We want our own 14 x 6 inch snare drum for players who gig every week and play with loud bands. They want a bright, cutting drum that still answers soft strokes, holds its tuning through a two-hour set and looks good under lights. It'll live in damp vans and sweaty hands. Plan on 3,000 a year, mid-priced: the finish has to be right, but no money on things a player can't hear, feel or see.

It has to take the standard 14 inch heads from any shop (ring 357 mm inside, 369 outside, 7 high), tune with the usual key for a 5 mm square, and sit in an ordinary snare stand. Count on 5 kN of total pull on each head when it's cranked up. The snares pull about 60 N in normal use, 80 for someone who likes them tight. The player must be able to drop them clear of the head mid-song at any setting, with 30 N at most from the fingers, and fine-set them by hand over at least 7 mm. Other drums stand close by, so nothing may reach more than 60 mm out from the shell, whatever position it's in. Heads break on stage: a hoop should come off with no more than six turns of the key at each tuning point and no loose parts to drop in the dark, and changing the lower head mustn't lose the snare setting. I'd like the drum under 5 kg, but sound and tuning come first.

We have a general metal shop with sheet work, presses, welding, turning, milling and polishing, and regular suppliers for casting, forging, moulding, woodwork, springs, heat treatment, plating and standard hardware.

## Design

**What the drum has to carry**

Two load paths matter. Each head pulls with 5 kN, shared by the tuning points and held for years. The snares pull with 60 to 80 N, and the player must release that load with a finger. The standard head ring fixes the diameters, and the 60 mm reach decides how the release can move.

**A thin shell that stays round**

The shell is 1 mm steel, 352.4 mm outside and 152.4 deep, which leaves 2.3 mm a side inside the head ring. Aluminium of the same thickness would save about 1 kg of the shell's 1.5 kg, but it has a third of the stiffness and I expect a drier sound. Plywood would be lighter too, and warmer. The brief puts sound before weight, so steel stays.

A plain 1 mm cylinder goes out of round easily. A bead 4 mm high stiffens the middle, and both edges turn inward at 45 degrees to make stiff bearing edges with a 3 mm crest radius. On the snare side, two beds, 2 mm deep and about 120 mm wide, let the wires lie close to the film. The strip is rolled and butt-welded, with the seam behind a lug, then formed, polished and plated black nickel.

**Getting a hoop off in the dark**

The usual answer is a hoop with ears and a rod through each. It needs fewer pieces, but every rod must leave its nut: about 12.9 mm of thread at 1.06 mm pitch, or twelve turns, with ten loose rods at the end. That fails on both counts.

Instead the hoop has a groove round it, and a separate claw on each rod hooks over the groove's rim. The hook reaches 2.6 mm below the rim's crest. Four turns past slack lift it 4.2 mm; then rod and claw swing outward by 30 degrees and clear the hoop by about 10 mm. The rods stay in their nuts, and a rubber lock keeps each claw on its rod.

Each nut is a 9.5 mm barrel that turns in a window of the lug. Its flat rocks on a rubber insert, which holds it where it is put and keeps it in when the rod is out.

**Ten rods and double lugs**

Ten rods a side bring 5 kN down to 500 N each. Eight would save weight but carry 625 N, with longer stretches of hoop to bend between them. A rod's 4.2 mm thread core sees 500 / 13.9 = 36 MPa.

Separate lugs for the two heads would each put 500 N at 18.8 mm from the shell, a moment of 9.4 N m on a 1 mm wall. So one lug serves both heads, and the two pulls meet in an 8 mm bar. With its axis 1 mm off the rods, the bar sees about 10 MPa of tension and 10 of bending. With both heads tight, the shell screws carry little. With one head off, the other pulls each lug along the shell with 500 N and one of its screws outward with 9,400 / 70 = 134 N, and the 1 mm wall must still be worked out for both.

**Releasing the snares within 60 mm**

The lever with its grip is 66.5 mm long from its pivot. Swung outward, it would reach about 83 mm from the shell. It therefore swings sideways, parallel to the shell, through 105 degrees. The outermost point is then the tension knob, at 50 mm.

The lever turns a cam, which pushes a hardened pin in a slider and draws the cord tight. The lift is 10 mm, at 6.7 mm per radian at most. With 60 N of snare pull and 13 N from the return spring, the grip needs 73 x 6.7 / 60 = 8 N before friction. At the end of its swing the cam goes 0.2 mm over centre, so the cord holds the lever on. A sprung ball drops into a hole of the lever at each end.

The knob turns an M5 bolt in the cord holder, which a hexagonal stem keeps from turning. The holder travels 3.5 mm tighter and 5 mm looser between stops. Rubber flats on the slider's side drag against creep.

At the far side the cord is clamped to a carrier that hangs on one screw by a keyhole. With the lever off, slacken the screw, push the carrier back 6.5 mm and it lifts off, with the cord still clamped. The lower hoop has open gates, 62 mm wide, so the cords lift out with it.

**How the pieces are made at 3,000 a year**

- **Hoops:** 2.3 mm steel strip, rolled, welded and pressed. Both hoops share the forming tools; the snare hoop's gates are notched afterwards.
- **Lugs, claws and throw-off housings:** zinc die castings, but steel forgings for the claws. With 60,000 claws and 30,000 lugs a year, tools pay easily. The castings need draft and even walls, slides for windows and bores, and threads cut afterwards; the claws are forged in S355 steel from their outer side, toward which the flanks taper by 4 degrees and the top by 12, and their feet, bores and hooks are machined.
- **Cam and follower pin:** alloy steel, hardened and ground, because they rub under load.
- **Rods, clamp screws and bolt:** cold-headed with rolled threads.
- **Nuts, slider, knob, grip and vent:** turned from bar.
- **Lever, clamp plates and end plates:** cut or stamped from sheet.

Heads, shell screws, washers, the detent ball and the cord are bought. Visible hardware is mostly chromed over a polished surface, against sweat and damp.

**Putting it together**

Vent and badge go on the shell first, then the lugs, screwed from inside over rubber gaskets, with their inserts and nuts. The throw-off is built on its base as a unit and screwed on, followed by the butt. Heads and hoops go on, then claws and rods, run down crosswise. The soldered snare set and the carrier go on last, and the cords are clamped just taut with the lever on and the knob about two and a half turns in from its loose stop.

**Check against the brief**

- **Standard heads and key:** met; 357 x 369 mm rings and a 5 mm square.
- **Ordinary stand:** to be tested, with the basket's arms between the claws.
- **5 kN a head:** met by estimate for the steel claws, not yet shown for the zinc lugs. I estimate 60 to 90 MPa at the claw's worst point, and die-cast zinc creeps under that over the years, faster in a hot van. The forged steel yields at about 355 MPa, so it works at 90 / 355, a quarter of that, at most. It costs more apiece and adds about 0.1 kg to the drum. The lugs hold the same 500 N a rod: creep round their windows must be worked out before release, and the walls there thickened if it's too much. First samples must be held under load.
- **Snare pull of 60 to 80 N:** met by the sums. If 60 N stretches the wires 3 mm, the knob's tight stop gives up to 130 N, more than anyone asked for.
- **Snares clear at any setting:** met on paper; the tightest setting uses 6.5 of the 10 mm lift, leaving about 3 mm of slack.
- **30 N at the fingers:** met by estimate; 16 N before friction at the tight stop, perhaps 25 with it.
- **7 mm of fine setting:** met, 8.5 mm. The knob will feel firm, at an estimated 70 N mm under 60 N.
- **60 mm reach:** met, 50 mm, with the lever on or off.
- **Six turns, nothing loose:** about five turns from playing tension by estimate; to be timed on a sample. Nothing comes loose.
- **Snare setting kept:** met; knob and cord clamps are not touched. At the tightest setting, with only about 3 mm of slack, pushing the carrier back stretches the wires by up to 3.5 mm and takes up to 70 N.
- **Under 5 kg:** missed, at about 5.6 kg. The steel shell, heavy hoops and twenty steel claws are the price. A question for you: is that acceptable, or would you rather have an aluminium shell, at about 4.6 kg and probably a drier sound?
- **Sound, soft response, holding tune, damp, looks under lights:** to be tested.
- **Cost:** not costed.

Three more trade-offs remain. The hoop's groove has inside bends of only half the sheet's thickness, which needs a press trial. Both screws of the throw-off body sit on one side, because the lever sweeps the other, so a spigot takes the side load. And with the snares on, the lever's foot lies only about 1 mm from the knob. That isn't settled: the tolerances have to be added up, and the foot moved out if they can close the gap.

design.py (build123d, millimetres) builds the pieces and their assembly, and ends with product, the parts list, where each made piece names the folder of its shop programs. Its other words: bodies: what moves as one, the first standing still; joins: how the copies of a body hold; joints: a tree, each at 0 in the pose drawn; after: joints that move first; holds_by: the pair that keeps a setting, or hand, or load; lifted: off the floor for this move; flexible: thin and springy; stops: copies that meet at the end of a range; couples: gears, screws, belts and cables; followers: pushed along until they touch; springs: their two ends; cables: drawn only; order: each copy with the way it comes from, and how far; show: about six seconds of the product at work; comes_out: pulls right out; slack: loose by nature, but captive; yearly: how many are made in a year; spec: the ratings, loads, sizes and flows of such a product. Part 1 of 2:

FILE: design.py
"""Steel snare drum, 14 x 6 inch, lying snare side up with the snares on."""
from math import asin, atan2, cos, degrees, hypot, radians, sin, tan

from build123d import *


# Radii run from the drum's axis, heights from the middle of the shell toward the snare head.
SHELL_R, EDGE_Z, WALL = 176.2, 76.2, 1
CREST, FLANGE, EDGE_ANGLE = 3, 8.5, 45
BEAD_R, BEAD_ROOT, BEAD_ANGLE = 5, 3, 60
BED_ANGLE, BED_DEPTH = 20, 2  # snare beds, 120 wide, pressed into the edge
SEAM_ANGLE, SEAM_W, SEAM_DEPTH = 180, 0.6, 0.1  # root of the butt weld, behind a lug; ground flush outside
RING_R, RING_W, RING_H = 178.5, 6, 7  # standard 14 inch head, ring 357 x 369
BATTER_FILM, SNARE_FILM, COLLAR_ANGLE = 0.25, 0.075, 20
FLAT_R = 165  # the beds crown the whole snare head; here it lies flat under the snares and falls beyond this radius
HOOP_T, HOOP_TOP, HOOP_LIP_R, HOOP_R, HOOP_BEND = 2.3, 85, 177, 181.3, 1.15
GROOVE_Z, GROOVE_ANGLE, SKIRT_Z, GATE_W, GATE_Z, GATE_CORNER = 69, 66, 59, 62, 73, 2  # inside of the groove
LUGS, ROD_R, NUT_Z, NUT_D, NUT_L, NUT_FLAT, INSERT_L = 10, 195, 38.5, 9.5, 17.5, 2.75, 16.5
CLAW_SWING, INSERT_EAVES, INSERT_CREST, INSERT_GRIP, INSERT_BORE = 30, 4.4, 2, 0.2, 6.5
LUG_END, LUG_NECK, LUG_PARTING, BAR_D, FOOT_Z, FOOT_L = 46.5, 17, -1, 8, 35, 17
LUG_ROWS = [(16, -6, 4.2, 3.4, 5.4, 2.8), (21.5, -9.5, 6.5, 4.8, 7, 4.2), (28, -19, 8.2, 6.3, 8.2, 5.4),  # z, back, front, and the half
            (38, -22, 9.4, 6.5, 8.7, 6), (47.5, -21, 9, 6.3, 8.2, 6)]  # widths at the back, the parting and the front
WINDOW_W, WINDOW_L, WINDOW_CORNER, SLOT_W, SLOT_OUT, POCKET_Z = 10, 14, 3, 6.4, 7.7, 20
GASKET_T, PAD_T, SQUEEZE = 1.5, 3, 0.85
CLAW_Z, CLAW_BOTTOM, CLAW_TOP, CLAW_SLOPE, CLAW_D, RECESS_D = 73.4, 58.3, 76.2, 12, 16, 12.6
LOCK_D, LOCK_L, HEEL_PLAY, HEEL_DRAFT = 7.6, 4, 0.05, 0.5
ROD_D, ROD_PITCH, ROD_L = 5.5, 25.4 / 24, 45  # No. 12-24 drum thread
KEY_AF, KEY_H, KEY_D, COLLAR_D, COLLAR_H = 5, 7.5, 6.6, 8.5, 1.5  # square for a standard drum key
WASHER_T, WAVE_T, DOME_D, DOME_H, SCREW_HOLE, DRAFT = 1, 0.5, 14, 5, 4.5, 1
# Blind tapped holes: size, pitch, length of thread, depth drilled
FOOT_TAP, CASE_TAP, GRIP_TAP = (4, 0.7, 9.5, 11.5), (3, 0.5, 8, 9.5), (3, 0.5, 6.5, 8)
STEM_TAP, KNOB_TAP = (5, 0.8, 20, 22.5), (2.5, 0.45, 6.5, 8)

# Throw-off. Its own frame: origin in the middle of the joint of base and body, y toward the snare head, z outward.
# Cam, pin, slider and bolt run in grease.
JOINT_R, CASE_R, CASE_H, CASE_WALL, BASE_T = 193, 19.5, 12.2, 1.8, 3
MOUNT_Y, MOUNT_W, MOUNT_L = 16, 18, 12
CASE_SCREWS, BOSS_R, SPIGOT_H, SPIGOT_PLAY = [(-13.5, 8.5), (-13.5, -8.5)], 3.1, 1.5, 0.1
AXIS_Z, NOSE_W, NOSE_TOP, NOSE_BOTTOM = 22, 20, 11.5, -18
SLIDER_D, SLIDER_TOP, SLIDER_HEAD, SLIDER_HEAD_H = 12, 11.5, 14.8, 3.5
SEAT_Y, SEAT_D, SOCKET_AF, SOCKET_L, SOCKET_D, SOCKET_FLOOR = 1, 15.2, 8, 16, 8.1, 19
PIN_Y, PIN_D, PIN_SHANK, PIN_L, PIN_Z, TIP_D, TIP_L, LIFT, OVERRUN = -13, 7, 6.97, 19.5, 7.5, 5, 3.2, 10, 0.5
PIVOT = Vector(-3, 2.5)  # beside the pin's line, so that the cam pushes it at 35 degrees at most
SWING, OVER_CENTRE, BLEND = 105, 7, 12  # degrees: the lever's swing, from its stop to the cam's peak, the peak's rounding
LEVER_ON, LEVER_Z, LEVER_T, LEVER_W, LEVER_L, LEVER_BEND, GRIP_Z = 26, 4.2, 2.5, 10, 41, 2, 14.5
HUB_R, HUB_BORE, HUB_GRIP, TRACK_W, CAM_SCREW = 7.5, 6, 0.03, 8, 6.5
CAM_T, JOURNAL_D, JOURNAL_L, JOURNAL_PLAY, END_PLAY = 3.6, 5.5, 9, 0.08, 0.4
BALL_D, TRACK_R, DIMPLE_D, BALL_FLOOR, BALL_SEAT = 4, 9, 3, -5.5, 1.5
GRIP = [(4.6, 0), (5, 0.4), (5, 1.6), (3.4, 2.5), (2.9, 8), (5.3, 21), (4.3, 23)]  # radius, length
KNOB_Y, KNOB_D, KNOB_H, CAP_D, KNURLS = -29.5, 22, 9, 19, 54
CAP_T, CAP_GRIP, KNOB_FLOOR, BOLT_PLAY = 3, 0.25, 2.5, 0.3
BOLT_D, BOLT_SHANK, BOLT_PITCH, BOLT_UP = 5, 4.5, 0.8, 22
HOLDER_Y, HOLDER_H, TIGHTEN, LOOSEN = 19, 8, 3.5, 5
STEM_L, STEM_AF, STEM_FLAT, STOP_X, STOP_D, STOP_L = 19.5, 7.85, 3.6, -4.45, 1.5, 10
CLAMP_TILT, CLAMP_SPAN, CLAMP_W, CLAMP_T, CLAMP_SCREW_L = 30, 32, 13, 2, 9
ANVIL_W, CLAMP_IN, CLAMP_UP = 14.5, 6, 14.5  # the holder's clamp face, from the bolt and from the holder's underside
CORD_D, CORD_SPAN, CORD_GROOVE = 1.4, 18, 0.6

# Butt, snares, badge and vent.
BUTT_Z, BUTT_ANGLE, BUTT_CLAMP_R, BUTT_CLAMP_Z = 37, 4, 201, 62
BUTT_R, BUTT_W, BUTT_H, LEG_W, LEG_T, LEG_DRAFT, KEYHOLE_D, KEYHOLE_L = 193.5, 42, 18, 16, 4, 0.5, 9, 6.5
WIRES, WIRE_STEP, WIRE_D, COIL_R, COIL_PITCH, COILS, STRETCH = 20, 2.45, 0.4, 0.8, 5, 61.5, 3
PLATE_R, PLATE_W, PLATE_L, PLATE_T, PLATE_STEP, TONGUE = 144.5, 52, 20, 0.6, 9.5, 3
EYE_Y, EYE_SPAN, EYE_D, STRAP_SLOT, CHANNEL_R, CHANNEL_H = 16.5, 30, 2.6, (18, 2.5), 4.8, 1.5
BADGE_ANGLE, BADGE_Z, BADGE_SPAN, BADGE_W, BADGE_H, BADGE_T = 53, -26, 25, 36, 22, 0.8
VENT_ANGLE, VENT_D, VENT_BORE, VENT_L, VENT_HEAD, VENT_HEAD_H = 18, 12, 8, 9, 17, 2

MID = HOOP_TOP
CREST_R = SHELL_R - CREST
BEAD_Z = (BEAD_R + BEAD_ROOT) * sin(radians(BEAD_ANGLE))
LUG_ANGLES = [-72 + 360 / LUGS * i for i in range(LUGS)]
FOOT_R = SHELL_R + GASKET_T * SQUEEZE
WINDOW_Z = NUT_Z + NUT_D / 2 - SLOT_W / 2 * tan(radians(DRAFT)) - WINDOW_L
GROOVE_R = HOOP_R + HOOP_BEND
SKIRT_R = GROOVE_R + (2 * HOOP_BEND + HOOP_T) * sin(radians(GROOVE_ANGLE)) + HOOP_BEND + HOOP_T
RIM_Z = GROOVE_Z + HOOP_BEND - (2 * HOOP_BEND + HOOP_T) * cos(radians(GROOVE_ANGLE))
COLLAR_Z = CLAW_Z + 2 * WASHER_T
BADGE_SCREWS = [BADGE_ANGLE + side * degrees(BADGE_SPAN / 2 / SHELL_R) for side in (-1, 1)]
SHELL_SCREWS = ([(a, side * FOOT_Z) for a in LUG_ANGLES for side in (1, -1)] + [(-90, MOUNT_Y), (-90, -MOUNT_Y)]
                + [(90 + side * BUTT_ANGLE, BUTT_Z) for side in (-1, 1)])
SHELL_HOLES = ([(a, z, SCREW_HOLE) for a, z in SHELL_SCREWS] + [(a, BADGE_Z, 2.9) for a in BADGE_SCREWS]
               + [(VENT_ANGLE, BADGE_Z, VENT_D + 0.2)])
MOUNT_Z = SHELL_R + PAD_T * SQUEEZE - JOINT_R
SLIDER_L = SLIDER_TOP - KNOB_Y + CAP_T - WASHER_T
STOP_Y = SLIDER_TOP - SLIDER_HEAD_H / 2
BOLT_Y = SLIDER_TOP - SOCKET_FLOOR + BOLT_PLAY
BOLT_DOWN = BOLT_Y - KNOB_Y + KNOB_H - KNOB_FLOOR
BOLT_PLAIN = COLLAR_H + BOLT_PITCH + 0.1
OPENING_Z = LEVER_Z + LEVER_T + 0.5
BALL_SINK = BALL_D / 2 - (BALL_D ** 2 - DIMPLE_D ** 2) ** 0.5 / 2
BALL_Z = LEVER_Z + BALL_SINK - BALL_D / 2
BALL = Pos(PIVOT) * Pos(TRACK_R, 0)
PLATE_RISE = 2 * COIL_R + WIRE_D
UP = (Align.CENTER, Align.CENTER, Align.MIN)
DOWN = (Align.CENTER, Align.CENTER, Align.MAX)

# Sections of formed sheet: start, heading, then straights and (radius, angle) bends along one face.
HOOP_PATH = ((HOOP_LIP_R, HOOP_TOP), 0,
             [HOOP_R - HOOP_LIP_R - HOOP_BEND - HOOP_T, (HOOP_BEND + HOOP_T, -90), HOOP_TOP - GROOVE_Z - 2 * HOOP_BEND - HOOP_T,
              (HOOP_BEND, 90 + GROOVE_ANGLE), (HOOP_BEND + HOOP_T, -90 - GROOVE_ANGLE), RIM_Z - SKIRT_Z])
PLATE_PATH = ((-1, PLATE_RISE), 0, [PLATE_STEP + 1, (1.2, -45), PLATE_RISE / sin(radians(45)) - 2.4 * tan(radians(22.5)), (1.2, 45), PLATE_L])


def spoke(radius, angle):
    return Vector(radius * cos(radians(angle)), radius * sin(radians(angle)))


def course(path, left=0):
    """The line of a section, or its parallel so far to the left."""
    start, heading, moves = path
    at = Vector(start) + spoke(left, heading + 90)
    with BuildLine(mode=Mode.PRIVATE) as line:
        for move in moves:
            if isinstance(move, tuple):
                at = JernArc(at, spoke(1, heading), move[0] - (left if move[1] > 0 else -left), move[1]) @ 1
                heading += move[1]
            else:
                at = Line(at, at + spoke(move, heading)) @ 1
    return Wire(line.edges())


def closed(line, *corners):
    """The face between a line and corners that lead from its end back to its start."""
    return Face(Wire([*line.edges(), *Wire.make_polygon([line @ 1, *corners, line @ 0], close=False).edges()]))


def strip(path, thickness, *corners):
    """The face of a sheet along a path; corners carry its start on."""
    a, b = course(path), course(path, thickness)
    return Face(Wire([*a.edges(), *b.edges(), *Wire.make_polygon([a @ 0, *corners, b @ 0], close=False).edges(), Edge.make_line(a @ 1, b @ 1)]))


def radial(angle, radius, z):
    """On the drum's side: z points outward, y up."""
    return Rot(0, 0, angle + 90) * Pos(0, -radius, z) * Rot(90, 0, 0)


def bed_dip(angle):
    """The depth of a snare bed so many degrees from its middle; it runs out without a corner."""
    return BED_DEPTH * (1 - (angle / BED_ANGLE) ** 2) ** 2


def bedded(section):
    """A ring of section(dip): revolved, and lofted through the two snare beds."""
    angles = [BED_ANGLE * k / 6 for k in range(-6, 7)]
    with BuildPart(mode=Mode.PRIVATE) as ring:
        for middle in (90, -90):
            loft([Rot(0, 0, middle + a) * (Plane.XZ * section(bed_dip(a))) for a in angles])
            revolve(Rot(0, 0, middle + BED_ANGLE) * (Plane.XZ * section(0)), Axis.Z, 180 - 2 * BED_ANGLE)
    return ring.part


def turned(*points):
    with BuildPart(mode=Mode.PRIVATE) as part:
        with BuildSketch(Plane.XZ):
            add(Face(Wire.make_polygon(points)))
        revolve(axis=Axis.Z)
    return part.part


def tapped(d, pitch, thread, depth):
    """A blind tapped hole along +z, with the drill's point."""
    core = (d - pitch) / 2
    return turned((0, 0), (d / 2, 0), (d / 2, thread), (core, thread), (core, depth), (0, depth + 0.6 * core))


def cored(drill, depth):
    """The tapered lead that a casting has where it will be drilled."""
    return Solid.make_cone(drill / 2 - 0.25, drill / 2 - 0.25 - 0.03 * depth, depth)


def make_ring(bore, outside, height):
    with BuildPart() as ring:
        Cylinder(outside / 2, height, align=UP)
        Hole(bore / 2)
    return ring.part


def shell_path(dip=0):
    """The outside of the wall, from the batter flange over the bead to the snare flange."""
    crest = (CREST, 90 + EDGE_ANGLE)
    start = Vector(CREST_R, CREST - EDGE_Z) + spoke(CREST, -90 - EDGE_ANGLE) + spoke(FLANGE, 180 - EDGE_ANGLE)
    return start, -EDGE_ANGLE, [FLANGE, crest, EDGE_Z - CREST - BEAD_Z, (BEAD_ROOT, -BEAD_ANGLE), (BEAD_R, 2 * BEAD_ANGLE), (BEAD_ROOT, -BEAD_ANGLE),
                                EDGE_Z - CREST - BEAD_Z - dip, crest, FLANGE]


def make_shell():
    with BuildPart() as shell:
        add(bedded(lambda dip: strip(shell_path(dip), WALL)))
        with Locations(*[radial(SEAM_ANGLE, SHELL_R - WALL + SEAM_DEPTH, side * EDGE_Z / 2) for side in (1, -1)]):
            Box(SEAM_W, EDGE_Z - 2 * BEAD_Z, WALL, align=DOWN, mode=Mode.SUBTRACT)
        for angle, z, d in SHELL_HOLES:
            with Locations(radial(angle, SHELL_R, z)):
                Cylinder(d / 2, 4 * WALL, mode=Mode.SUBTRACT)
    return shell.part


def film_section(thickness, inner, dip=0):
    """Flat from the radius 'inner', then straight to the crest, over it and down into the ring."""
    run, drop = CREST_R - FLAT_R, CREST + dip
    fall = degrees(atan2(drop, run) - asin(CREST / hypot(run, drop)))
    collar = (RING_R - thickness - SHELL_R) / sin(radians(COLLAR_ANGLE))
    path = ((FLAT_R, EDGE_Z), -fall, [(run ** 2 + drop ** 2 - CREST ** 2) ** 0.5, (CREST, COLLAR_ANGLE - 90 + fall), collar, (CREST, -COLLAR_ANGLE), 5 - dip])
    return strip(path, thickness, (inner, EDGE_Z), (inner, EDGE_Z + thickness))


def make_batter_film():
    with BuildPart() as film:
        revolve(Plane.XZ * film_section(BATTER_FILM, 0), Axis.Z)
    return film.part


def make_snare_film():
    with BuildPart() as film:
        add(bedded(lambda dip: film_section(SNARE_FILM, PLATE_R, dip)))
        opening = film.edges().filter_by(lambda e: abs(hypot(e.center().X, e.center().Y) - PLATE_R) < 0.1).group_by(Axis.Z)[0]
        extrude(Face(Wire(opening)), SNARE_FILM, dir=(0, 0, 1))
    return film.part


def make_head_ring():
    with BuildPart() as ring:
        with BuildSketch(Plane.XZ), Locations((RING_R + RING_W / 2, GROOVE_Z - HOOP_T - RING_H / 2)):
            RectangleRounded(RING_W, RING_H, 1)
        revolve(axis=Axis.Z)
    return ring.part


def make_batter_hoop():
    with BuildPart() as hoop:
        with BuildSketch(Plane.XZ):
            add(strip(HOOP_PATH, -HOOP_T))
        revolve(axis=Axis.Z)
    return hoop.part


def make_snare_hoop():
    half = [(GATE_W / 2, GATE_Z), (GATE_W / 2, HOOP_TOP - 1.5), (GATE_W / 2 + 2.5, HOOP_TOP + 0.75)]
    with BuildPart() as hoop:
        add(make_batter_hoop())
        with BuildSketch(Plane.XZ):
            Polygon(*half, *[(-x, z) for x, z in reversed(half)], align=None)
            fillet(vertices().filter_by(lambda v: abs(v.X) < GATE_W / 2 + 1), GATE_CORNER)
        extrude(amount=SKIRT_R, both=True, mode=Mode.SUBTRACT)
    return hoop.part


# Lug and claw: origin on the rod's axis at the shell's middle, x outward.
def lug_window():
    with BuildPart(mode=Mode.PRIVATE) as window:
        with BuildSketch(Plane.XZ) as outline:
            with Locations((0, WINDOW_Z + WINDOW_L / 2)):
                Rectangle(WINDOW_W, WINDOW_L)
            fillet(outline.vertices().group_by(Axis.Y)[-1], WINDOW_W / 2 - 0.1)
            fillet(outline.vertices().group_by(Axis.Y)[0], WINDOW_CORNER)
        extrude(amount=25, both=True, taper=-DRAFT)
    return window.part


def lug_pocket():
    with BuildPart(mode=Mode.PRIVATE) as pocket:
        with BuildSketch(Plane.XY.offset(POCKET_Z)):
            Rectangle(SLOT_W, SLOT_W - 0.6)
        with BuildSketch(Plane.XY.offset(LUG_END)), Locations((1, 0)):
            Rectangle(2 * (SLOT_OUT - 1), SLOT_W)
        loft(ruled=True)
        fillet(pocket.edges().filter_by(lambda e: e.length > WINDOW_L), ROD_D / 2)
    return pocket.part


def lug_casting():
    foot = FOOT_R - ROD_R
    with BuildPart() as lug:
        for z, back, front, heel, half, nose in LUG_ROWS:
            with BuildSketch(Plane.XY.offset(z)) as row:
                with BuildLine():
                    TangentArc((LUG_PARTING, half), (back, heel), tangent=(-1, -0.05))
                    TangentArc((LUG_PARTING, half), (front - 0.5, nose), tangent=(1, -0.05))
                    mirror(about=Plane.XZ)
                    ThreePointArc((front - 0.5, nose), (front, 0), (front - 0.5, -nose))
                    Line((back, heel), (back, -heel))
                make_face()
                fillet(row.vertices().group_by(Axis.X)[-1], 1.2)
                fillet(row.vertices().group_by(Axis.X)[0], 2.5)
        loft()
        with BuildSketch(Plane.XZ):
            Polygon((foot, LUG_NECK + 1), (LUG_PARTING, LUG_NECK), (12, LUG_NECK + 1), (12, LUG_END - 0.4), (LUG_PARTING, LUG_END),
                    (foot + 7, LUG_END - 0.3), (foot, FOOT_Z + FOOT_L / 2), align=None)
        extrude(amount=12, both=True, mode=Mode.INTERSECT)
        fillet(lug.edges().filter_by(lambda e: e.geom_type == GeomType.BSPLINE and e.bounding_box().min.Z > LUG_END - 0.5), 0.8)
        with Locations(Pos(foot, 0, FOOT_Z) * Rot(0, 90, 0)):
            add(cored(3.3, 10.5), mode=Mode.SUBTRACT)
        with BuildSketch(Plane.YZ.offset(foot)):  # cored from the shell's side
            with Locations((0, FOOT_Z + 5.7)):
                SlotOverall(10, 3.6)
            with Locations((0, FOOT_Z - 7.6)):
                SlotOverall(9.4, 7.2)
        extrude(amount=11.2, taper=2, mode=Mode.SUBTRACT)
        add(lug_window(), mode=Mode.SUBTRACT)
        add(lug_pocket(), mode=Mode.SUBTRACT)
        mirror(about=Plane.XY)
        with Locations((LUG_PARTING, 0)):
            Cylinder(BAR_D / 2, 2 * LUG_NECK + 4, rotation=(0, 0, 180))
    return lug.part


def make_lug():
    with BuildPart() as lug:
        add(lug_casting())
        with Locations(*[Pos(FOOT_R - ROD_R, 0, side * FOOT_Z) * Rot(0, 90, 0) for side in (1, -1)]):
            Cylinder(2, ROD_R - FOOT_R, align=UP, mode=Mode.SUBTRACT)  # M4
    return lug.part


def claw_recess():
    return turned((0, CLAW_Z), (RECESS_D / 2, CLAW_Z), (RECESS_D / 2 + 0.3, CLAW_Z + 7), (0, CLAW_Z + 7))


def make_claw():
    with BuildPart() as claw:
        with BuildSketch(Plane.XY.offset(CLAW_BOTTOM)):
            with BuildLine():
                barrel = CenterArc((0, 0), CLAW_D / 2 - 0.3, -86, 172)
                Polyline(barrel @ 1, barrel @ 1 + spoke(18, 176), barrel @ 0 + spoke(18, -176), barrel @ 0)
            make_face()
        extrude(amount=22, taper=-DRAFT)
        split(bisect_by=Plane(Pos(0, 0, CLAW_TOP) * Rot(0, CLAW_SLOPE, 0)), keep=Keep.BOTTOM)
        fillet(claw.faces().sort_by(Axis.Z)[-1].edges() + claw.faces().sort_by(Axis.Z)[0].edges(), 0.7)
        nose, rim = HOOP_BEND - 0.3, HOOP_BEND + HOOP_T  # the hook rides on the groove's rim, clear of its floor, and the heel leans on the skirt
        lip = Vector(GROOVE_R, GROOVE_Z + HOOP_BEND) + spoke(HOOP_BEND - nose, GROOVE_ANGLE - 90)
        start = lip + spoke(nose, 180 + DRAFT) + spoke(12, 90 + DRAFT)
        hook = course((start, DRAFT - 90, [12, (nose, 90 - DRAFT + GROOVE_ANGLE), (rim, -GROOVE_ANGLE), (rim + HEEL_PLAY, HEEL_DRAFT - 90), 13]))
        groove = Plane.XZ * closed(hook, (HOOP_LIP_R, (hook @ 1).Y), (HOOP_LIP_R, (hook @ 0).Y))
        add(Pos(-ROD_R, 0) * Rot(0, 0, -5) * Solid.revolve(groove, 10, Axis.Z), mode=Mode.SUBTRACT)
        add(claw_recess(), mode=Mode.SUBTRACT)
        add(turned((0, CLAW_BOTTOM), (LOCK_D / 2, CLAW_BOTTOM), (LOCK_D / 2 - 0.2, CLAW_Z - 5), (3.05, CLAW_Z - 4.5),
                   (2.95, CLAW_Z), (0, CLAW_Z)), mode=Mode.SUBTRACT)
    return claw.part


def make_rod_lock():  # tight on the rod's thread and in the claw
    bore = ROD_D / 2 - 0.15
    with BuildPart() as lock:
        add(turned((bore, -1.5), (LOCK_D / 2 + 1, -1.5), (LOCK_D / 2 + 1, 0), (LOCK_D / 2 + 0.2, 0), (LOCK_D / 2 + 0.1, LOCK_L), (bore, LOCK_L)))
        fillet(lock.faces().sort_by(Axis.Z)[0].outer_wire().edges(), 1)
    return lock.part


def make_swivel_nut():
    with BuildPart() as nut:
        Cylinder(NUT_D / 2, NUT_L)
        chamfer(nut.edges().filter_by(GeomType.CIRCLE), 0.5)
        split(bisect_by=Plane.XZ.offset(NUT_FLAT), keep=Keep.BOTTOM)
        Cylinder(ROD_D / 2, 2 * NUT_D, rotation=(90, 0, 0), mode=Mode.SUBTRACT)
    return nut.part


def make_lug_insert():
    """Tight in the window. The nut's flat squeezes its ridge and rocks on it, so the nut stays in, with its thread facing the rod."""
    half = WINDOW_W / 2 + INSERT_GRIP
    ridge = INSERT_EAVES + half * tan(radians(CLAW_SWING))
    with BuildPart() as insert:
        with BuildSketch(Plane.XZ) as section:
            Polygon((-half, 0), (half, 0), (half, INSERT_EAVES), (0, ridge), (-half, INSERT_EAVES), align=None)
            fillet(section.vertices().group_by(Axis.Y)[0], WINDOW_CORNER)
            fillet(section.vertices().group_by(Axis.Y)[-1], INSERT_CREST)
        extrude(amount=INSERT_L / 2, both=True)
        Hole(INSERT_BORE / 2)
    return insert.part

def make_key_screw(d, pitch, length):
    top, blank = COLLAR_H + KEY_H, (d - 0.65 * pitch) / 2
    with BuildPart() as screw:
        with Locations((0, 0, COLLAR_H)):
            Box(KEY_AF, KEY_AF, KEY_H, align=UP)
        add(turned((0, 0), (KEY_D / 2, 0), (KEY_D / 2, top - 0.8), (KEY_D / 2 - 0.8, top), (0, top)), mode=Mode.INTERSECT)
        add(turned((0, -length), (blank - 0.3, -length), (d / 2, 0.6 - length), (d / 2, -1.5 * pitch), (blank, -1.5 * pitch), (blank, 0),
                   (COLLAR_D / 2, 0), (COLLAR_D / 2, COLLAR_H - 0.4), (COLLAR_D / 2 - 0.4, COLLAR_H), (0, COLLAR_H)))
    return screw.part


def make_tension_rod():
    return make_key_screw(ROD_D, ROD_PITCH, ROD_L)

def make_clamp_screw():
    return make_key_screw(BOLT_D, BOLT_PITCH, CLAMP_SCREW_L)


def make_gasket(width=FOOT_L - 2, length=FOOT_L + 1, thickness=GASKET_T):
    with BuildPart() as gasket:
        with BuildSketch():
            RectangleRounded(width, length, 2)
            Circle(SCREW_HOLE / 2, mode=Mode.SUBTRACT)
        extrude(amount=-thickness)
    return gasket.part


def make_pad():
    return make_gasket(MOUNT_W + 2, MOUNT_L + 2, PAD_T)


def ball_core():
    return BALL * Pos(0, 0, LEVER_Z) * Rot(180, 0, 0) * cored(BALL_D, 9)


def base_casting():
    with BuildPart() as base:
        Cone(CASE_R - 0.1, CASE_R, BASE_T, align=DOWN)
        with BuildSketch():
            RectangleRounded(MOUNT_W + 1, 2 * MOUNT_Y + MOUNT_L + 1, 2)
        extrude(amount=-BASE_T, taper=DRAFT)
        with BuildSketch(Plane.XY.offset(-BASE_T)), Locations((0, MOUNT_Y), (0, -MOUNT_Y)):
            RectangleRounded(MOUNT_W, MOUNT_L, 1.5)
        extrude(amount=MOUNT_Z + BASE_T, taper=DRAFT)
        with BuildSketch(Plane.XY.offset(MOUNT_Z)), GridLocations(11.4, 2 * MOUNT_Y, 2, 2):  # cored
            RectangleRounded(3, MOUNT_L - 4, 1)
        extrude(amount=9, taper=2, mode=Mode.SUBTRACT)
        with BuildSketch():  # the spigot centres the body, and its notches key it by the screws' bosses
            Circle(CASE_R - CASE_WALL - SPIGOT_PLAY)
            Circle(CASE_R - 2 * CASE_WALL, mode=Mode.SUBTRACT)
            with Locations(*CASE_SCREWS):
                Circle(BOSS_R + SPIGOT_PLAY, mode=Mode.SUBTRACT)
        extrude(amount=SPIGOT_H, taper=3)
        for at, radius, back in ((PIVOT, 5.5, JOURNAL_L - LEVER_Z), (BALL, 4, 2.5 - BALL_FLOOR)):
            with Locations(at):
                Cone(radius + 0.1, radius, LEVER_Z - END_PLAY, align=UP)
                Cone(radius - 0.1, radius + 0.1, back, align=DOWN)
        with Locations((0, MOUNT_Y, MOUNT_Z), (0, -MOUNT_Y, MOUNT_Z)):
            add(cored(3.3, 11), mode=Mode.SUBTRACT)
        with Locations(PIVOT + (0, 0, LEVER_Z - JOURNAL_L)):
            add(cored(JOURNAL_D, JOURNAL_L), mode=Mode.SUBTRACT)
        add(ball_core(), mode=Mode.SUBTRACT)
    return base.part


def make_base():
    with BuildPart() as base:
        add(base_casting())
        with Locations(PIVOT + (0, 0, LEVER_Z - END_PLAY)):
            CounterSinkHole(JOURNAL_D / 2, JOURNAL_D / 2 + 0.5, counter_sink_angle=90)
        with Locations(*CASE_SCREWS):
            Hole(1.7)
        with Locations(BALL * Pos(0, 0, BALL_FLOOR)):
            Cylinder(BALL_D / 2 + 0.1, 12, align=UP, mode=Mode.SUBTRACT)
        with Locations((0, MOUNT_Y, MOUNT_Z), (0, -MOUNT_Y, MOUNT_Z)):
            add(tapped(*FOOT_TAP), mode=Mode.SUBTRACT)
    return base.part


def body_core():
    """The spring's seat and the slider's bore as cast."""
    bore, seat = SLIDER_D / 2, SEAT_D / 2
    return Pos(0, 0, AXIS_Z) * Rot(-90, 0, 0) * turned((0, NOSE_BOTTOM - 1), (bore - 0.65, NOSE_BOTTOM - 1), (bore - 0.3, SEAT_Y), (seat, SEAT_Y),
                                                       (seat + 0.35, NOSE_TOP + 1), (0, NOSE_TOP + 1))


def lever_opening():
    """Its ends are the lever's stops."""
    on, off = LEVER_ON - 90, LEVER_ON - 90 + SWING
    with BuildPart(mode=Mode.PRIVATE) as opening:
        with BuildSketch(Plane.XY.offset(OPENING_Z)), Locations(PIVOT):
            Polygon(*[spoke(r, on) + spoke(LEVER_W / 2, on - 90) for r in (10, 30)], spoke(40, (on + off) / 2),
                    *[spoke(r, off) + spoke(LEVER_W / 2, off + 90) for r in (30, 10)], align=None)
        extrude(amount=-OPENING_Z, taper=-DRAFT)
    return opening.part


def body_casting():
    room = CASE_H - CASE_WALL
    with BuildPart() as body:
        Cone(CASE_R, CASE_R - 0.25, CASE_H, align=UP)
        fillet(body.edges().sort_by(Axis.Z)[-1], 2.5)
        with BuildPart():
            with BuildSketch(Plane.XZ.offset(-NOSE_TOP - 1)):
                with BuildLine():
                    front = CenterArc((0, AXIS_Z), NOSE_W / 2, 2, 176)
                    Polyline(front @ 1, (-NOSE_W / 2 - 0.5, 0), (NOSE_W / 2 + 0.5, 0), front @ 0)
                make_face()
            extrude(amount=NOSE_TOP - NOSE_BOTTOM + 2)
            with BuildSketch(Plane.XY.offset(AXIS_Z + NOSE_W / 2)), Locations((0, (NOSE_TOP + NOSE_BOTTOM) / 2)):
                Rectangle(2 * NOSE_W, NOSE_TOP - NOSE_BOTTOM - 0.4)
            extrude(amount=-NOSE_W - AXIS_Z, taper=-DRAFT, mode=Mode.INTERSECT)
            for end, radius in ((0, 3.2), (-1, 1)):
                fillet(faces().sort_by(Axis.Y)[end].edges().filter_by(lambda e: e.center().Z > room), radius)
        with BuildSketch():
            Circle(CASE_R - CASE_WALL)
            with Locations(*CASE_SCREWS):
                Circle(BOSS_R, mode=Mode.SUBTRACT)
        extrude(amount=room, taper=2, mode=Mode.SUBTRACT)
        add(lever_opening(), mode=Mode.SUBTRACT)
        with BuildSketch(Plane.XY.offset(AXIS_Z)), Locations((0, PIN_Y + (LIFT - OVERRUN) / 2)):
            SlotCenterToCenter(LIFT + OVERRUN, PIN_D, rotation=90)
        extrude(amount=room - AXIS_Z, taper=-1.5, mode=Mode.SUBTRACT)
        add(body_core(), mode=Mode.SUBTRACT)
    return body.part


def make_body():
    with BuildPart() as body:
        add(body_casting())
        with Locations(Pos(0, 0, AXIS_Z) * Rot(90, 0, 0)):
            Cylinder(SLIDER_D / 2, 2 * CASE_R, mode=Mode.SUBTRACT)
        with Locations(*CASE_SCREWS):
            add(tapped(*CASE_TAP), mode=Mode.SUBTRACT)
        with Locations((STOP_X, STOP_Y)):  # the stop pin's way in
            Cylinder(STOP_D / 2 + 0.25, AXIS_Z, align=UP, mode=Mode.SUBTRACT)
    return body.part


def pin_centre(turn):
    """The follower's place on the cam, with the lever so many degrees from on: over a low peak, then an even lift."""
    on, now, off = (hypot(angle - OVER_CENTRE, BLEND) for angle in (0, turn, SWING))
    return (Vector(0, PIN_Y + LIFT * (now - on) / (off - on)) - PIVOT).rotate(Axis.Z, -turn)


def cam_casting(stock=0):
    """Origin on its axis, drawn with the snares on."""
    face = [pin_centre(turn) + (pin_centre(turn + 0.1) - pin_centre(turn - 0.1)).normalized().rotate(Axis.Z, -90) * TIP_D / 2
            for turn in range(-7, SWING + 8, 7)]
    seat, journal = (HUB_BORE + HUB_GRIP) / 2 + stock, (JOURNAL_D - JOURNAL_PLAY) / 2 + stock
    with BuildPart() as cam:
        with BuildSketch() as lobe:
            add(closed(Edge.make_spline(face), (0, 0), spoke(HUB_BORE / 2, 60), spoke(CAM_SCREW + 5, -30)))
            Circle(HUB_BORE / 2 + 0.5)
            fillet(lobe.vertices(), 0.8)
        extrude(amount=CAM_T)
        add(turned((0, 0), (seat, 0), (seat, 0.5 - LEVER_T), (journal, -LEVER_T), (journal, 0.5 + stock - LEVER_T - JOURNAL_L),
                   (journal - 0.5 - stock, -LEVER_T - JOURNAL_L), (0, -LEVER_T - JOURNAL_L)))
    return cam.part


def make_cam():
    with BuildPart() as cam:
        add(cam_casting())
        with Locations(spoke(CAM_SCREW, LEVER_ON - 90) + (0, 0, CAM_T)):
            CounterSinkHole(1.6, 3.36, CAM_T, 90)  # ISO 10642 M3
    return cam.part


def lever_outline(length, bore=HUB_BORE):
    """The lever in the flat, its arm along x. The detent ball runs on a sector from one hole to the other."""
    with BuildSketch(mode=Mode.PRIVATE) as flat:
        track = Edge.make_circle(TRACK_R, start_angle=90 - LEVER_ON - SWING, end_angle=90 - LEVER_ON)
        SlotArc(track, TRACK_W)
        Circle(HUB_R)
        with Locations((length / 2, 0)):
            SlotOverall(length, LEVER_W)
        fillet(flat.vertices().filter_by(lambda v: abs(hypot(v.X, v.Y) - HUB_R) < 0.01 or v.X < length / 2 and abs(abs(v.Y) - LEVER_W / 2) < 0.01), 2)
        Circle(bore / 2, mode=Mode.SUBTRACT)
        with Locations(track @ 0, track @ 1):
            Circle(DIMPLE_D / 2, mode=Mode.SUBTRACT)
    return flat.sketch


def make_lever():
    eye = GRIP_Z - LEVER_Z
    with BuildPart() as lever:
        extrude(lever_outline(2 * LEVER_L), amount=LEVER_T)
        split(bisect_by=Plane.YZ.offset(LEVER_L - LEVER_BEND), keep=Keep.BOTTOM)
        revolve(lever.faces().sort_by(Axis.X)[-1], Axis((LEVER_L - LEVER_BEND, 0, LEVER_T + LEVER_BEND), (0, -1, 0)), 90)
        with BuildSketch(Plane.YZ.offset(LEVER_L)):
            with Locations((0, (eye + LEVER_T + LEVER_BEND) / 2)):
                Rectangle(LEVER_W, eye - LEVER_T - LEVER_BEND)
            with Locations((0, eye)):
                Circle(LEVER_W / 2)
        extrude(amount=LEVER_T)
        with Locations(Pos(LEVER_L, 0, eye) * Rot(0, -90, 0)):
            CounterSinkHole(1.7, 3.36, LEVER_T + 1, 90)  # ISO 10642 M3
        with Locations((CAM_SCREW, 0)):
            Hole(1.5)  # M3
    return lever.part


def make_grip():
    with BuildPart() as grip:
        add(turned((0, 0), *GRIP, (0, GRIP[-1][1])))
        add(tapped(*GRIP_TAP), mode=Mode.SUBTRACT)
    return grip.part


def make_slider():
    with BuildPart() as slider:
        shank = SLIDER_D / 2 - 0.04
        add(turned((0, 0), (SLIDER_HEAD / 2 - 0.3, 0), (SLIDER_HEAD / 2, -0.3), (SLIDER_HEAD / 2, -SLIDER_HEAD_H), (shank, -SLIDER_HEAD_H),
                   (shank, 0.4 - SLIDER_L), (shank - 0.4, -SLIDER_L), (0, -SLIDER_L)))
        CounterBoreHole(BOLT_SHANK / 2 + 0.1, SOCKET_D / 2, SOCKET_FLOOR)
        with BuildSketch():
            RegularPolygon(SOCKET_AF / 2, 6, major_radius=False)
        extrude(amount=-SOCKET_L, mode=Mode.SUBTRACT)
        for x, y, d in ((0, PIN_Y, PIN_D), (STOP_X, STOP_Y, STOP_D)):
            with Locations(Pos(x, 0, y - SLIDER_TOP) * Rot(90, 0, 0)):
                Hole(d / 2)
    return slider.part


def make_follower_pin():
    """It lies in both walls of the slider, and the bolt passes through it and locks it in."""
    tip, shank = TIP_D / 2, PIN_SHANK / 2
    with BuildPart() as pin:
        add(turned((0, 0), (tip - 0.3, 0), (tip, 0.3), (tip, TIP_L), (shank, TIP_L), (shank, PIN_L - 0.5), (shank - 0.5, PIN_L), (0, PIN_L)))
        with Locations(Pos(0, 0, AXIS_Z - PIN_Z) * Rot(90, 0, 0)):
            Hole(BOLT_SHANK / 2 + 0.15)
    return pin.part


def make_bolt():
    shank, collar = BOLT_SHANK / 2, SOCKET_AF / 2 - 0.25
    with BuildPart() as bolt:
        add(turned((0, -BOLT_DOWN), (shank - 0.3, -BOLT_DOWN), (shank, 0.3 - BOLT_DOWN), (shank, 0), (collar, 0), (collar, COLLAR_H), (shank, COLLAR_H),
                   (shank, BOLT_PLAIN), (BOLT_D / 2, BOLT_PLAIN), (BOLT_D / 2, BOLT_UP - 0.5), (shank - 0.3, BOLT_UP), (0, BOLT_UP)))
        with Locations((0, 0, -BOLT_DOWN)):
            add(tapped(*KNOB_TAP), mode=Mode.SUBTRACT)
    return bolt.part


def make_knob():
    """Pressed on the bolt's knurl down to its floor, and screwed to the bolt's end."""
    with BuildPart() as knob:
        Cylinder(KNOB_D / 2, KNOB_H, align=DOWN)
        chamfer(knob.edges().filter_by(GeomType.CIRCLE), 0.6)
        CounterBoreHole(BOLT_SHANK / 2 - 0.025, CAP_D / 2, CAP_T, KNOB_H - KNOB_FLOOR)
        with Locations(Pos(0, 0, -KNOB_H) * Rot(180, 0, 0)):
            CounterSinkHole(1.45, 2.8, KNOB_FLOOR, 90)  # ISO 10642 M2.5
        with BuildSketch(), PolarLocations(KNOB_D / 2, KNURLS):
            Rectangle(0.4, 0.4, rotation=45)
        extrude(amount=-KNOB_H, mode=Mode.SUBTRACT)
    return knob.part


CAP_HOLE = (SLIDER_D - 2 * CAP_GRIP, SLIDER_D - 2 * CAP_GRIP, 4)


def make_knob_cap():
    """Four flats drag lightly on the slider and keep the setting; the snares' pull goes through the thrust washer."""
    with BuildPart() as cap:
        with BuildSketch():
            Circle(CAP_D / 2 + CAP_GRIP)
            RectangleRounded(*CAP_HOLE, mode=Mode.SUBTRACT)
        extrude(amount=CAP_T)
    return cap.part


# Holder and butt carrier: origin in the middle of the clamp face, -y outward.
CLAMP_FACE = Rot(CLAMP_TILT, 0, 0)
NOSE_Z = HOLDER_H - CLAMP_UP
NECK_Y = SLIDER_TOP + TIGHTEN
NECK_Z = NECK_Y - HOLDER_Y - CLAMP_UP


def anvil_side(lift=0):
    """The line of the clamp face, which runs out level over the nose."""
    knee = NOSE_Z / tan(radians(CLAMP_TILT))
    return [(y, z + lift) for y, z in ((-30, NOSE_Z), (knee, NOSE_Z), (30, 30 * tan(radians(CLAMP_TILT))))]


def cord_grooves():  # the plate squashes the cord to fill them
    with BuildPart(mode=Mode.PRIVATE) as grooves:
        with BuildSketch(Plane(CLAMP_FACE * Rot(90, 0, 0))), GridLocations(CORD_SPAN, 0, 2, 1):
            Trapezoid(3, 2 * CORD_GROOVE, 55, rotation=180)
        extrude(amount=11, both=True)
    return grooves.part


def anvil(nose):
    with BuildPart(mode=Mode.PRIVATE) as block:
        with BuildSketch(Plane.XY.offset(8)):
            back, front, wing, tip = 1 + ANVIL_W / 2, 1 - ANVIL_W / 2, CLAMP_SPAN / 2, -CLAMP_IN - 9
            with BuildLine():
                if nose:
                    FilletPolyline((-wing, front), (-9, front), (-5.5, tip), (5.5, tip), (9, front), (wing, front), radius=5)
                else:
                    Line((-wing, front), (wing, front))
                Line((-wing, back), (wing, back))
                for side in (-1, 1):
                    ThreePointArc((side * wing, front), (side * (wing + ANVIL_W / 2), 1), (side * wing, back))
            make_face()
        extrude(amount=-25, taper=DRAFT)
        with BuildSketch(Plane.YZ):
            Polygon(*anvil_side(), *reversed(anvil_side(-HOLDER_H)), align=None)
            fillet(vertices().group_by(Axis.X)[1].sort_by(Axis.Y)[0], 5)
        extrude(amount=30, both=True, mode=Mode.INTERSECT)
        under = [edge for face in block.faces().filter_by(lambda f: f.normal_at().Z < -0.5) for edge in face.edges()]
        fillet([edge for edge in under if under.count(edge) == 1], 1.2)
        add(cord_grooves(), mode=Mode.SUBTRACT)
    return block.part


def clamp_holes():
    return [Solid.make_cylinder(BOLT_D / 2, 12).moved(CLAMP_FACE * Pos(side * CLAMP_SPAN / 2, 0, -11)) for side in (-1, 1)]


def holder_casting():
    with BuildPart() as holder:
        add(anvil(nose=True))
        with Locations((0, -CLAMP_IN, -CLAMP_UP)):
            Cone(6, 6.2, HOLDER_H - 0.8, align=UP)
            Cone(5.1, 5.2, HOLDER_Y - NECK_Y, align=DOWN)  # lands on the slider when fully tightened
        with BuildSketch(Plane.XY.offset(-CLAMP_UP)), Locations((0, -CLAMP_IN)):
            RegularPolygon(STEM_AF / 2, 6, major_radius=False)
        extrude(amount=-STEM_L)
        relief = NECK_Y - STOP_Y + STOP_D / 2 + LOOSEN  # its end meets the stop pin when fully loosened
        with Locations((-STEM_FLAT, -CLAMP_IN, NECK_Z)):
            Box(STEM_AF, STEM_AF, relief, align=(Align.MAX, Align.CENTER, Align.MAX), mode=Mode.SUBTRACT)
        with Locations((0, -CLAMP_IN, -CLAMP_UP - STEM_L)):
            add(cored(4.2, STEM_TAP[3]), mode=Mode.SUBTRACT)
    return holder.part


def make_holder():
    with BuildPart() as holder:
        add(holder_casting())
        add(clamp_holes(), mode=Mode.SUBTRACT)
        with Locations((0, -CLAMP_IN, -CLAMP_UP - STEM_L)):
            add(tapped(*STEM_TAP), mode=Mode.SUBTRACT)
    return holder.part


def make_clamp_plate():
    with BuildPart() as plate:
        with BuildSketch():
            SlotCenterToCenter(CLAMP_SPAN, CLAMP_W)
            with GridLocations(CLAMP_SPAN, 0, 2, 1):
                Circle(2.75, mode=Mode.SUBTRACT)
        extrude(amount=CLAMP_T)
    return plate.part


LEG_Y, LEG_SCREW = BUTT_CLAMP_R - BUTT_R, BUTT_Z - BUTT_CLAMP_Z


def keyhole():
    """The cords hold the leg's slot on the screw; slackened and pushed back, it lifts off over the screw's collar."""
    with BuildPart(mode=Mode.PRIVATE) as core:
        with BuildSketch(Plane.XZ.offset(LEG_T + 0.5 - LEG_Y)), Locations((0, LEG_SCREW + KEYHOLE_L)):
            Circle(KEYHOLE_D / 2)
            with Locations((0, -KEYHOLE_L / 2)):
                SlotCenterToCenter(KEYHOLE_L, BOLT_D + 0.3, rotation=90)
        extrude(amount=-20, taper=-2)
    return core.part


def carrier_casting():  # leg
    with BuildPart() as carrier:
        add(anvil(nose=False))
        with BuildSketch(Plane.XY.offset(LEG_SCREW)), Locations((0, LEG_Y - LEG_T / 2)):
            RectangleRounded(LEG_W, LEG_T, 1)
        section = carrier.pending_faces[0]
        extrude(amount=-LEG_SCREW, taper=-LEG_DRAFT)
        extrude(section, amount=-BUTT_H / 2, taper=LEG_DRAFT)
        add(keyhole(), mode=Mode.SUBTRACT)
    return carrier.part


def make_carrier():
    with BuildPart() as carrier:
        add(carrier_casting())
        add(clamp_holes(), mode=Mode.SUBTRACT)
    return carrier.part


BUTT_FEET = [radial(-90, BUTT_R, 0).inverse() * radial(side * BUTT_ANGLE - 90, FOOT_R, 0) for side in (-1, 1)]


def butt_casting():
    """Origin in the floor of the carrier's channel, z outward."""
    with BuildPart() as butt:
        with BuildSketch(Plane.XY.offset(-1)):
            RectangleRounded(BUTT_W, BUTT_H, 4)
        extrude(amount=3, both=True, taper=2 * DRAFT)
        with BuildSketch(Plane.XY.offset(-3)):
            Circle(5)
        extrude(amount=-6, taper=2 * DRAFT)
        for foot in BUTT_FEET:
            with BuildPart():
                with BuildSketch(Plane.XY.offset(-3)), Locations((foot.position.X, 0)):
                    RectangleRounded(10, BUTT_H - 6, 4)
                extrude(amount=-15, taper=DRAFT)
                split(bisect_by=Plane(foot))
            with Locations((foot * Pos(0, 0, 5)).position - Vector(0, 0, 5.2)):
                add(cored(3.1, FOOT_TAP[3]), mode=Mode.SUBTRACT)
        with Locations((0, 0, -9)):
            add(cored(4.2, 9.5), mode=Mode.SUBTRACT)
        with Locations(Rot(-LEG_DRAFT, 0, 0)):
            Box(LEG_W + 0.4, 2 * BUTT_H, 5, align=UP, mode=Mode.SUBTRACT)
    return butt.part


def make_butt():
    with BuildPart() as butt:
        add(butt_casting())
        Hole(BOLT_D / 2)
        with Locations(*BUTT_FEET):
            add(tapped(*FOOT_TAP), mode=Mode.SUBTRACT)
    return butt.part


def make_end_plate():
    """Origin under the middle of the wires' edge, y toward the cord."""
    with BuildPart() as plate:
        for left, mode in ((PLATE_T, Mode.ADD), (0, Mode.SUBTRACT)):
            add(plate_form(left), mode=mode)
        extrude(plate_outline(), amount=10, both=True, mode=Mode.INTERSECT)
    return plate.part


def plate_form(left):
    """All that lies under one face of the end plate: the step over the wires and two channels for the cord."""
    line = course(PLATE_PATH, left)
    with BuildPart(mode=Mode.PRIVATE) as form:
        with BuildSketch(Plane.YZ):
            add(closed(line, ((line @ 1).X, -9), ((line @ 0).X, -9)))
        extrude(amount=PLATE_W / 2 + 4, both=True)
        with Locations(*[Pos(side * EYE_SPAN / 2, EYE_Y, CHANNEL_H - CHANNEL_R) * Rot(-90, 0, 90) for side in (-1, 1)]):
            Sphere(CHANNEL_R + left)
            Cylinder(CHANNEL_R + left, 12, align=UP)
    return form.part


def plate_outline():
    with BuildSketch(mode=Mode.PRIVATE) as outline:
        with Locations((0, PLATE_L / 2)):
            RectangleRounded(PLATE_W, PLATE_L, 2.5)
        with Locations((0, PLATE_L)):
            RectangleRounded(STRAP_SLOT[0] + 6, 2 * TONGUE, 2.5)
        with Locations((0, EYE_Y + 0.5)):
            SlotOverall(*STRAP_SLOT, mode=Mode.SUBTRACT)
        with Locations((-EYE_SPAN / 2, EYE_Y), (EYE_SPAN / 2, EYE_Y)):
            Circle(EYE_D / 2, mode=Mode.SUBTRACT)
    return outline.sketch


def make_snare_wire():
    with BuildPart() as wire:
        with BuildLine():
            coil = Helix(COIL_PITCH, COILS * COIL_PITCH, COIL_R)
        with BuildSketch(Plane(coil @ 0, z_dir=coil % 0)):
            RegularPolygon(WIRE_D / 2, 4)
        sweep(is_frenet=True)
    return wire.part


def make_badge():
    """Origin on the drum's axis, the badge toward -y."""
    with BuildPart() as badge:
        Cylinder(SHELL_R + BADGE_T, BADGE_H)
        Hole(SHELL_R)
        with BuildSketch(Plane.XZ):
            RectangleRounded(BADGE_W, BADGE_H, 3)
        extrude(amount=ROD_R, mode=Mode.INTERSECT)
        with Locations(*[radial(a - BADGE_ANGLE - 90, SHELL_R, 0) for a in BADGE_SCREWS]):
            Cylinder(1.45, 4, mode=Mode.SUBTRACT)
    return badge.part

def make_vent():  # M12 x 1
    bore, neck, head = VENT_BORE / 2, VENT_D / 2, VENT_HEAD / 2
    return turned((bore, -VENT_L), (neck - 0.7, -VENT_L), (neck, 0.7 - VENT_L), (neck, -1.5), (neck - 0.7, -1.5), (neck - 0.7, 0), (head, 0),
                  (head, VENT_HEAD_H - 1.2), (head - 1.2, VENT_HEAD_H), (bore, VENT_HEAD_H))


def make_screw(d, length, head_d, head_h):
    with BuildPart() as screw:
        Cylinder(head_d / 2, head_h, align=UP)
        fillet(screw.edges().sort_by(Axis.Z)[-1], head_h * 0.55)
        with Locations((0, 0, head_h)):
            for turn in (0, 90):
                Box(d, d / 4, head_h / 2, rotation=(0, 0, turn), align=DOWN, mode=Mode.SUBTRACT)
        Cylinder(d / 2, length, align=DOWN)
    return screw.part

def make_countersunk_screw(d, length, key):  # ISO 10642
    with BuildPart() as screw:
        add(turned((0, 0), (1.12 * d, 0), (d / 2, -0.62 * d), (d / 2, -length), (0, -length)))
        with BuildSketch():
            RegularPolygon(key / 2, 6, major_radius=False)
        extrude(amount=-0.4 * d, mode=Mode.SUBTRACT)
    return screw.part


def make_shell_screw():  # ISO 4762 M4 x 16
    with BuildPart() as screw:
        add(turned((0, -16), (2, -16), (2, 0), (3.5, 0), (3.5, 3.6), (3.1, 4), (0, 4)))
        with BuildSketch(Plane.XY.offset(4)):
            RegularPolygon(1.5, 6, major_radius=False)
        extrude(amount=-2.2, mode=Mode.SUBTRACT)
    return screw.part


def make_domed_washer():
    with BuildPart() as washer:
        add(make_ring(4.3, DOME_D, DOME_H))
        fillet(washer.faces().sort_by(Axis.Z)[-1].outer_wire().edges(), 3)
    return washer.part


def make_nut(d, across_flats, height):
    with BuildPart() as nut:
        with BuildSketch():
            RegularPolygon(across_flats / 2, 6, major_radius=False)
            Circle(d / 2, mode=Mode.SUBTRACT)
        extrude(amount=height)
    return nut.part


def inside(angle, z, across):
    """Where a washer or nut so wide seats on the shell's inner wall; z points inward."""
    return DRUM * radial(angle, ((SHELL_R - WALL) ** 2 - across ** 2 / 4) ** 0.5, z) * Rot(180, 0, 0)


DRUM = Pos(0, 0, MID)
SIDES = [DRUM, DRUM * Rot(180, 0, 0)]
STATIONS = [DRUM * Rot(0, 0, a) * Pos(ROD_R, 0, 0) * Rot(turn, 0, 0) for a in LUG_ANGLES for turn in (0, 180)]
THROW = DRUM * radial(-90, JOINT_R, 0)
SLIDE = DRUM * Pos(0, -JOINT_R - AXIS_Z, 0)
LEVER = THROW * Pos(PIVOT) * Pos(0, 0, LEVER_Z) * Rot(0, 0, LEVER_ON - 90)
EYE = LEVER * Pos(LEVER_L, 0, GRIP_Z - LEVER_Z)
CLAMPS = [SLIDE * Pos(0, CLAMP_IN, HOLDER_Y + CLAMP_UP), DRUM * Rot(0, 0, 180) * Pos(0, -BUTT_CLAMP_R, BUTT_CLAMP_Z)]
FILM_Z = EDGE_Z + SNARE_FILM
SNARES = DRUM * Pos(0, COILS * COIL_PITCH / 2, FILM_Z + PLATE_RISE / 2) * Rot(90, 0, 0)
PLATES = [DRUM * Rot(0, 0, turn) * Pos(0, PLATE_R, FILM_Z) for turn in (180, 0)]
BUTT = DRUM * radial(90, BUTT_R, BUTT_Z)
SLIDER_SPRING = {"wire": 0.9, "outer": 14.5, "active_coils": 3, "free_length": 22, "fitted_length": SLIDER_TOP - SLIDER_HEAD_H - SEAT_Y}
BALL_SPRING = {"wire": 0.6, "outer": 3.8, "active_coils": 6, "free_length": 8.5, "fitted_length": round(BALL_Z - BALL_SEAT - BALL_FLOOR, 2)}


def make_spring(size):
    return make_ring(size["outer"] - 2 * size["wire"], size["outer"], size["fitted_length"])


if __name__ == "__main__":
    ring, lug, gasket, pad = make_head_ring(), make_lug(), make_gasket(), make_pad()
    nut, insert, rod, claw, lock = make_swivel_nut(), make_lug_insert(), make_tension_rod(), make_claw(), make_rod_lock()
    plate, screw, end_plate, wire = make_clamp_plate(), make_clamp_screw(), make_end_plate(), make_snare_wire()
    washer, nylon, dome = make_ring(5.7, 11, WASHER_T), make_ring(5.7, 12, WASHER_T), make_domed_washer()
    shell_screw, case_screw, badge_screw = make_shell_screw(), make_screw(3, 10, 5.6, 2.4), make_screw(2.5, 6, 5, 2.1)
    shell_wave, case_wave, badge_wave = make_ring(4.3, 9, WAVE_T), make_ring(3.2, 7, WAVE_T), make_ring(2.7, 6, WAVE_T)
    badge_nut = make_nut(2.5, 5, 2)
    assembly = Compound(children=[
        DRUM * make_shell(),  # Shell-1
        SIDES[0] * make_snare_film(),  # Snare head-1
        SIDES[1] * make_batter_film(),  # Batter head-1
        SIDES[0] * ring,  # Snare head ring-1
        SIDES[1] * ring,  # Batter head ring-1
        SIDES[0] * make_snare_hoop(),  # Snare hoop-1
        SIDES[1] * make_batter_hoop(),  # Batter hoop-1
        *[at * lug for at in STATIONS[::2]],  # Lug
        *[DRUM * radial(a, FOOT_R, z) * gasket for a, z in SHELL_SCREWS if a != -90],  # Gasket
        *[at * Pos(0, 0, NUT_Z) * Rot(90, 0, 0) * nut for at in STATIONS],  # Swivel nut
        *[at * Pos(0, 0, WINDOW_Z) * insert for at in STATIONS],  # Lug insert
        *[at * claw for at in STATIONS],  # Claw
        *[at * Pos(0, 0, CLAW_BOTTOM) * lock for at in STATIONS],  # Rod lock
        *[at * Pos(0, 0, CLAW_Z) * nylon for at in STATIONS],  # Nylon washer
        *[at * Pos(0, 0, CLAW_Z + WASHER_T) * washer for at in STATIONS],  # Rod washer
        *[at * Pos(0, 0, COLLAR_Z) * rod for at in STATIONS],  # Tension rod
        *[inside(a, z, DOME_D) * dome for a, z in SHELL_SCREWS],  # Shell washer
        *[inside(a, z, DOME_D) * Pos(0, 0, DOME_H) * shell_wave for a, z in SHELL_SCREWS],  # Spring washer
        *[inside(a, z, DOME_D) * Pos(0, 0, DOME_H + WAVE_T) * shell_screw for a, z in SHELL_SCREWS],  # Shell screw
        *[THROW * Pos(0, side * MOUNT_Y, MOUNT_Z) * pad for side in (1, -1)],  # Pad
        THROW * make_base(),  # Base-1
        THROW * make_body(),  # Body-1
        *[THROW * Pos(x, y, -BASE_T - WAVE_T) * case_wave for x, y in CASE_SCREWS],  # Case washer
        *[THROW * Pos(x, y, -BASE_T - WAVE_T) * Rot(180, 0, 0) * case_screw for x, y in CASE_SCREWS],  # Case screw
        THROW * Pos(PIVOT) * Pos(0, 0, LEVER_Z + LEVER_T) * make_cam(),  # Cam-1
        LEVER * Pos(CAM_SCREW, 0, LEVER_T + CAM_T) * make_countersunk_screw(3, 6, 2),  # Cam screw-1
        LEVER * make_lever(),  # Lever-1
        EYE * Pos(LEVER_T, 0, 0) * Rot(0, 90, 0) * make_grip(),  # Grip-1
        EYE * Rot(0, -90, 0) * make_countersunk_screw(3, 8, 2),  # Grip screw-1
        THROW * BALL * Pos(0, 0, BALL_Z) * Sphere(BALL_D / 2),  # Detent ball-1
        THROW * BALL * Pos(0, 0, BALL_FLOOR) * make_spring(BALL_SPRING),  # Detent spring-1
        SLIDE * Pos(0, 0, SLIDER_TOP) * make_slider(),  # Slider-1
        SLIDE * Pos(0, 0, SEAT_Y) * make_spring(SLIDER_SPRING),  # Return spring-1
        THROW * Pos(0, PIN_Y, PIN_Z) * make_follower_pin(),  # Follower pin-1
        THROW * Pos(STOP_X, STOP_Y, AXIS_Z - STOP_L / 2) * make_ring(0.9, STOP_D, STOP_L),  # Stop pin-1
        SLIDE * Pos(0, 0, BOLT_Y) * make_bolt(),  # Bolt-1
        SLIDE * Pos(0, 0, KNOB_Y) * make_knob(),  # Knob-1
        SLIDE * Pos(0, 0, KNOB_Y - CAP_T) * make_knob_cap(),  # Knob cap-1
        SLIDE * Pos(0, 0, KNOB_Y - CAP_T) * make_ring(5.3, 10, WASHER_T),  # Thrust washer-1
        SLIDE * Pos(0, 0, KNOB_Y - KNOB_H) * Rot(180, 0, 0) * make_countersunk_screw(2.5, 8, 1.5),  # Knob screw-1
        CLAMPS[0] * make_holder(),  # Holder-1
        BUTT * make_butt(),  # Butt-1
        CLAMPS[1] * make_carrier(),  # Carrier-1
        *[at * CLAMP_FACE * plate for at in CLAMPS],  # Clamp plate
        *[at * CLAMP_FACE * Pos(side * CLAMP_SPAN / 2, 0, CLAMP_T) * screw for at in CLAMPS for side in (-1, 1)],  # Clamp screw
        BUTT * Pos(0, 0, LEG_T) * screw,  # Clamp screw-5
        *[at * end_plate for at in PLATES],  # End plate
        *[SNARES * Pos((i - (WIRES - 1) / 2) * WIRE_STEP, 0, 0) * wire for i in range(WIRES)],  # Snare wire
        DRUM * Pos(0, 0, BADGE_Z) * Rot(0, 0, BADGE_ANGLE + 90) * make_badge(),  # Badge-1
        *[DRUM * radial(a, SHELL_R + BADGE_T, BADGE_Z) * badge_screw for a in BADGE_SCREWS],  # Badge screw
        *[inside(a, BADGE_Z, 6) * badge_wave for a in BADGE_SCREWS],  # Badge washer
        *[inside(a, BADGE_Z, 6) * Pos(0, 0, WAVE_T) * badge_nut for a in BADGE_SCREWS],  # Badge nut
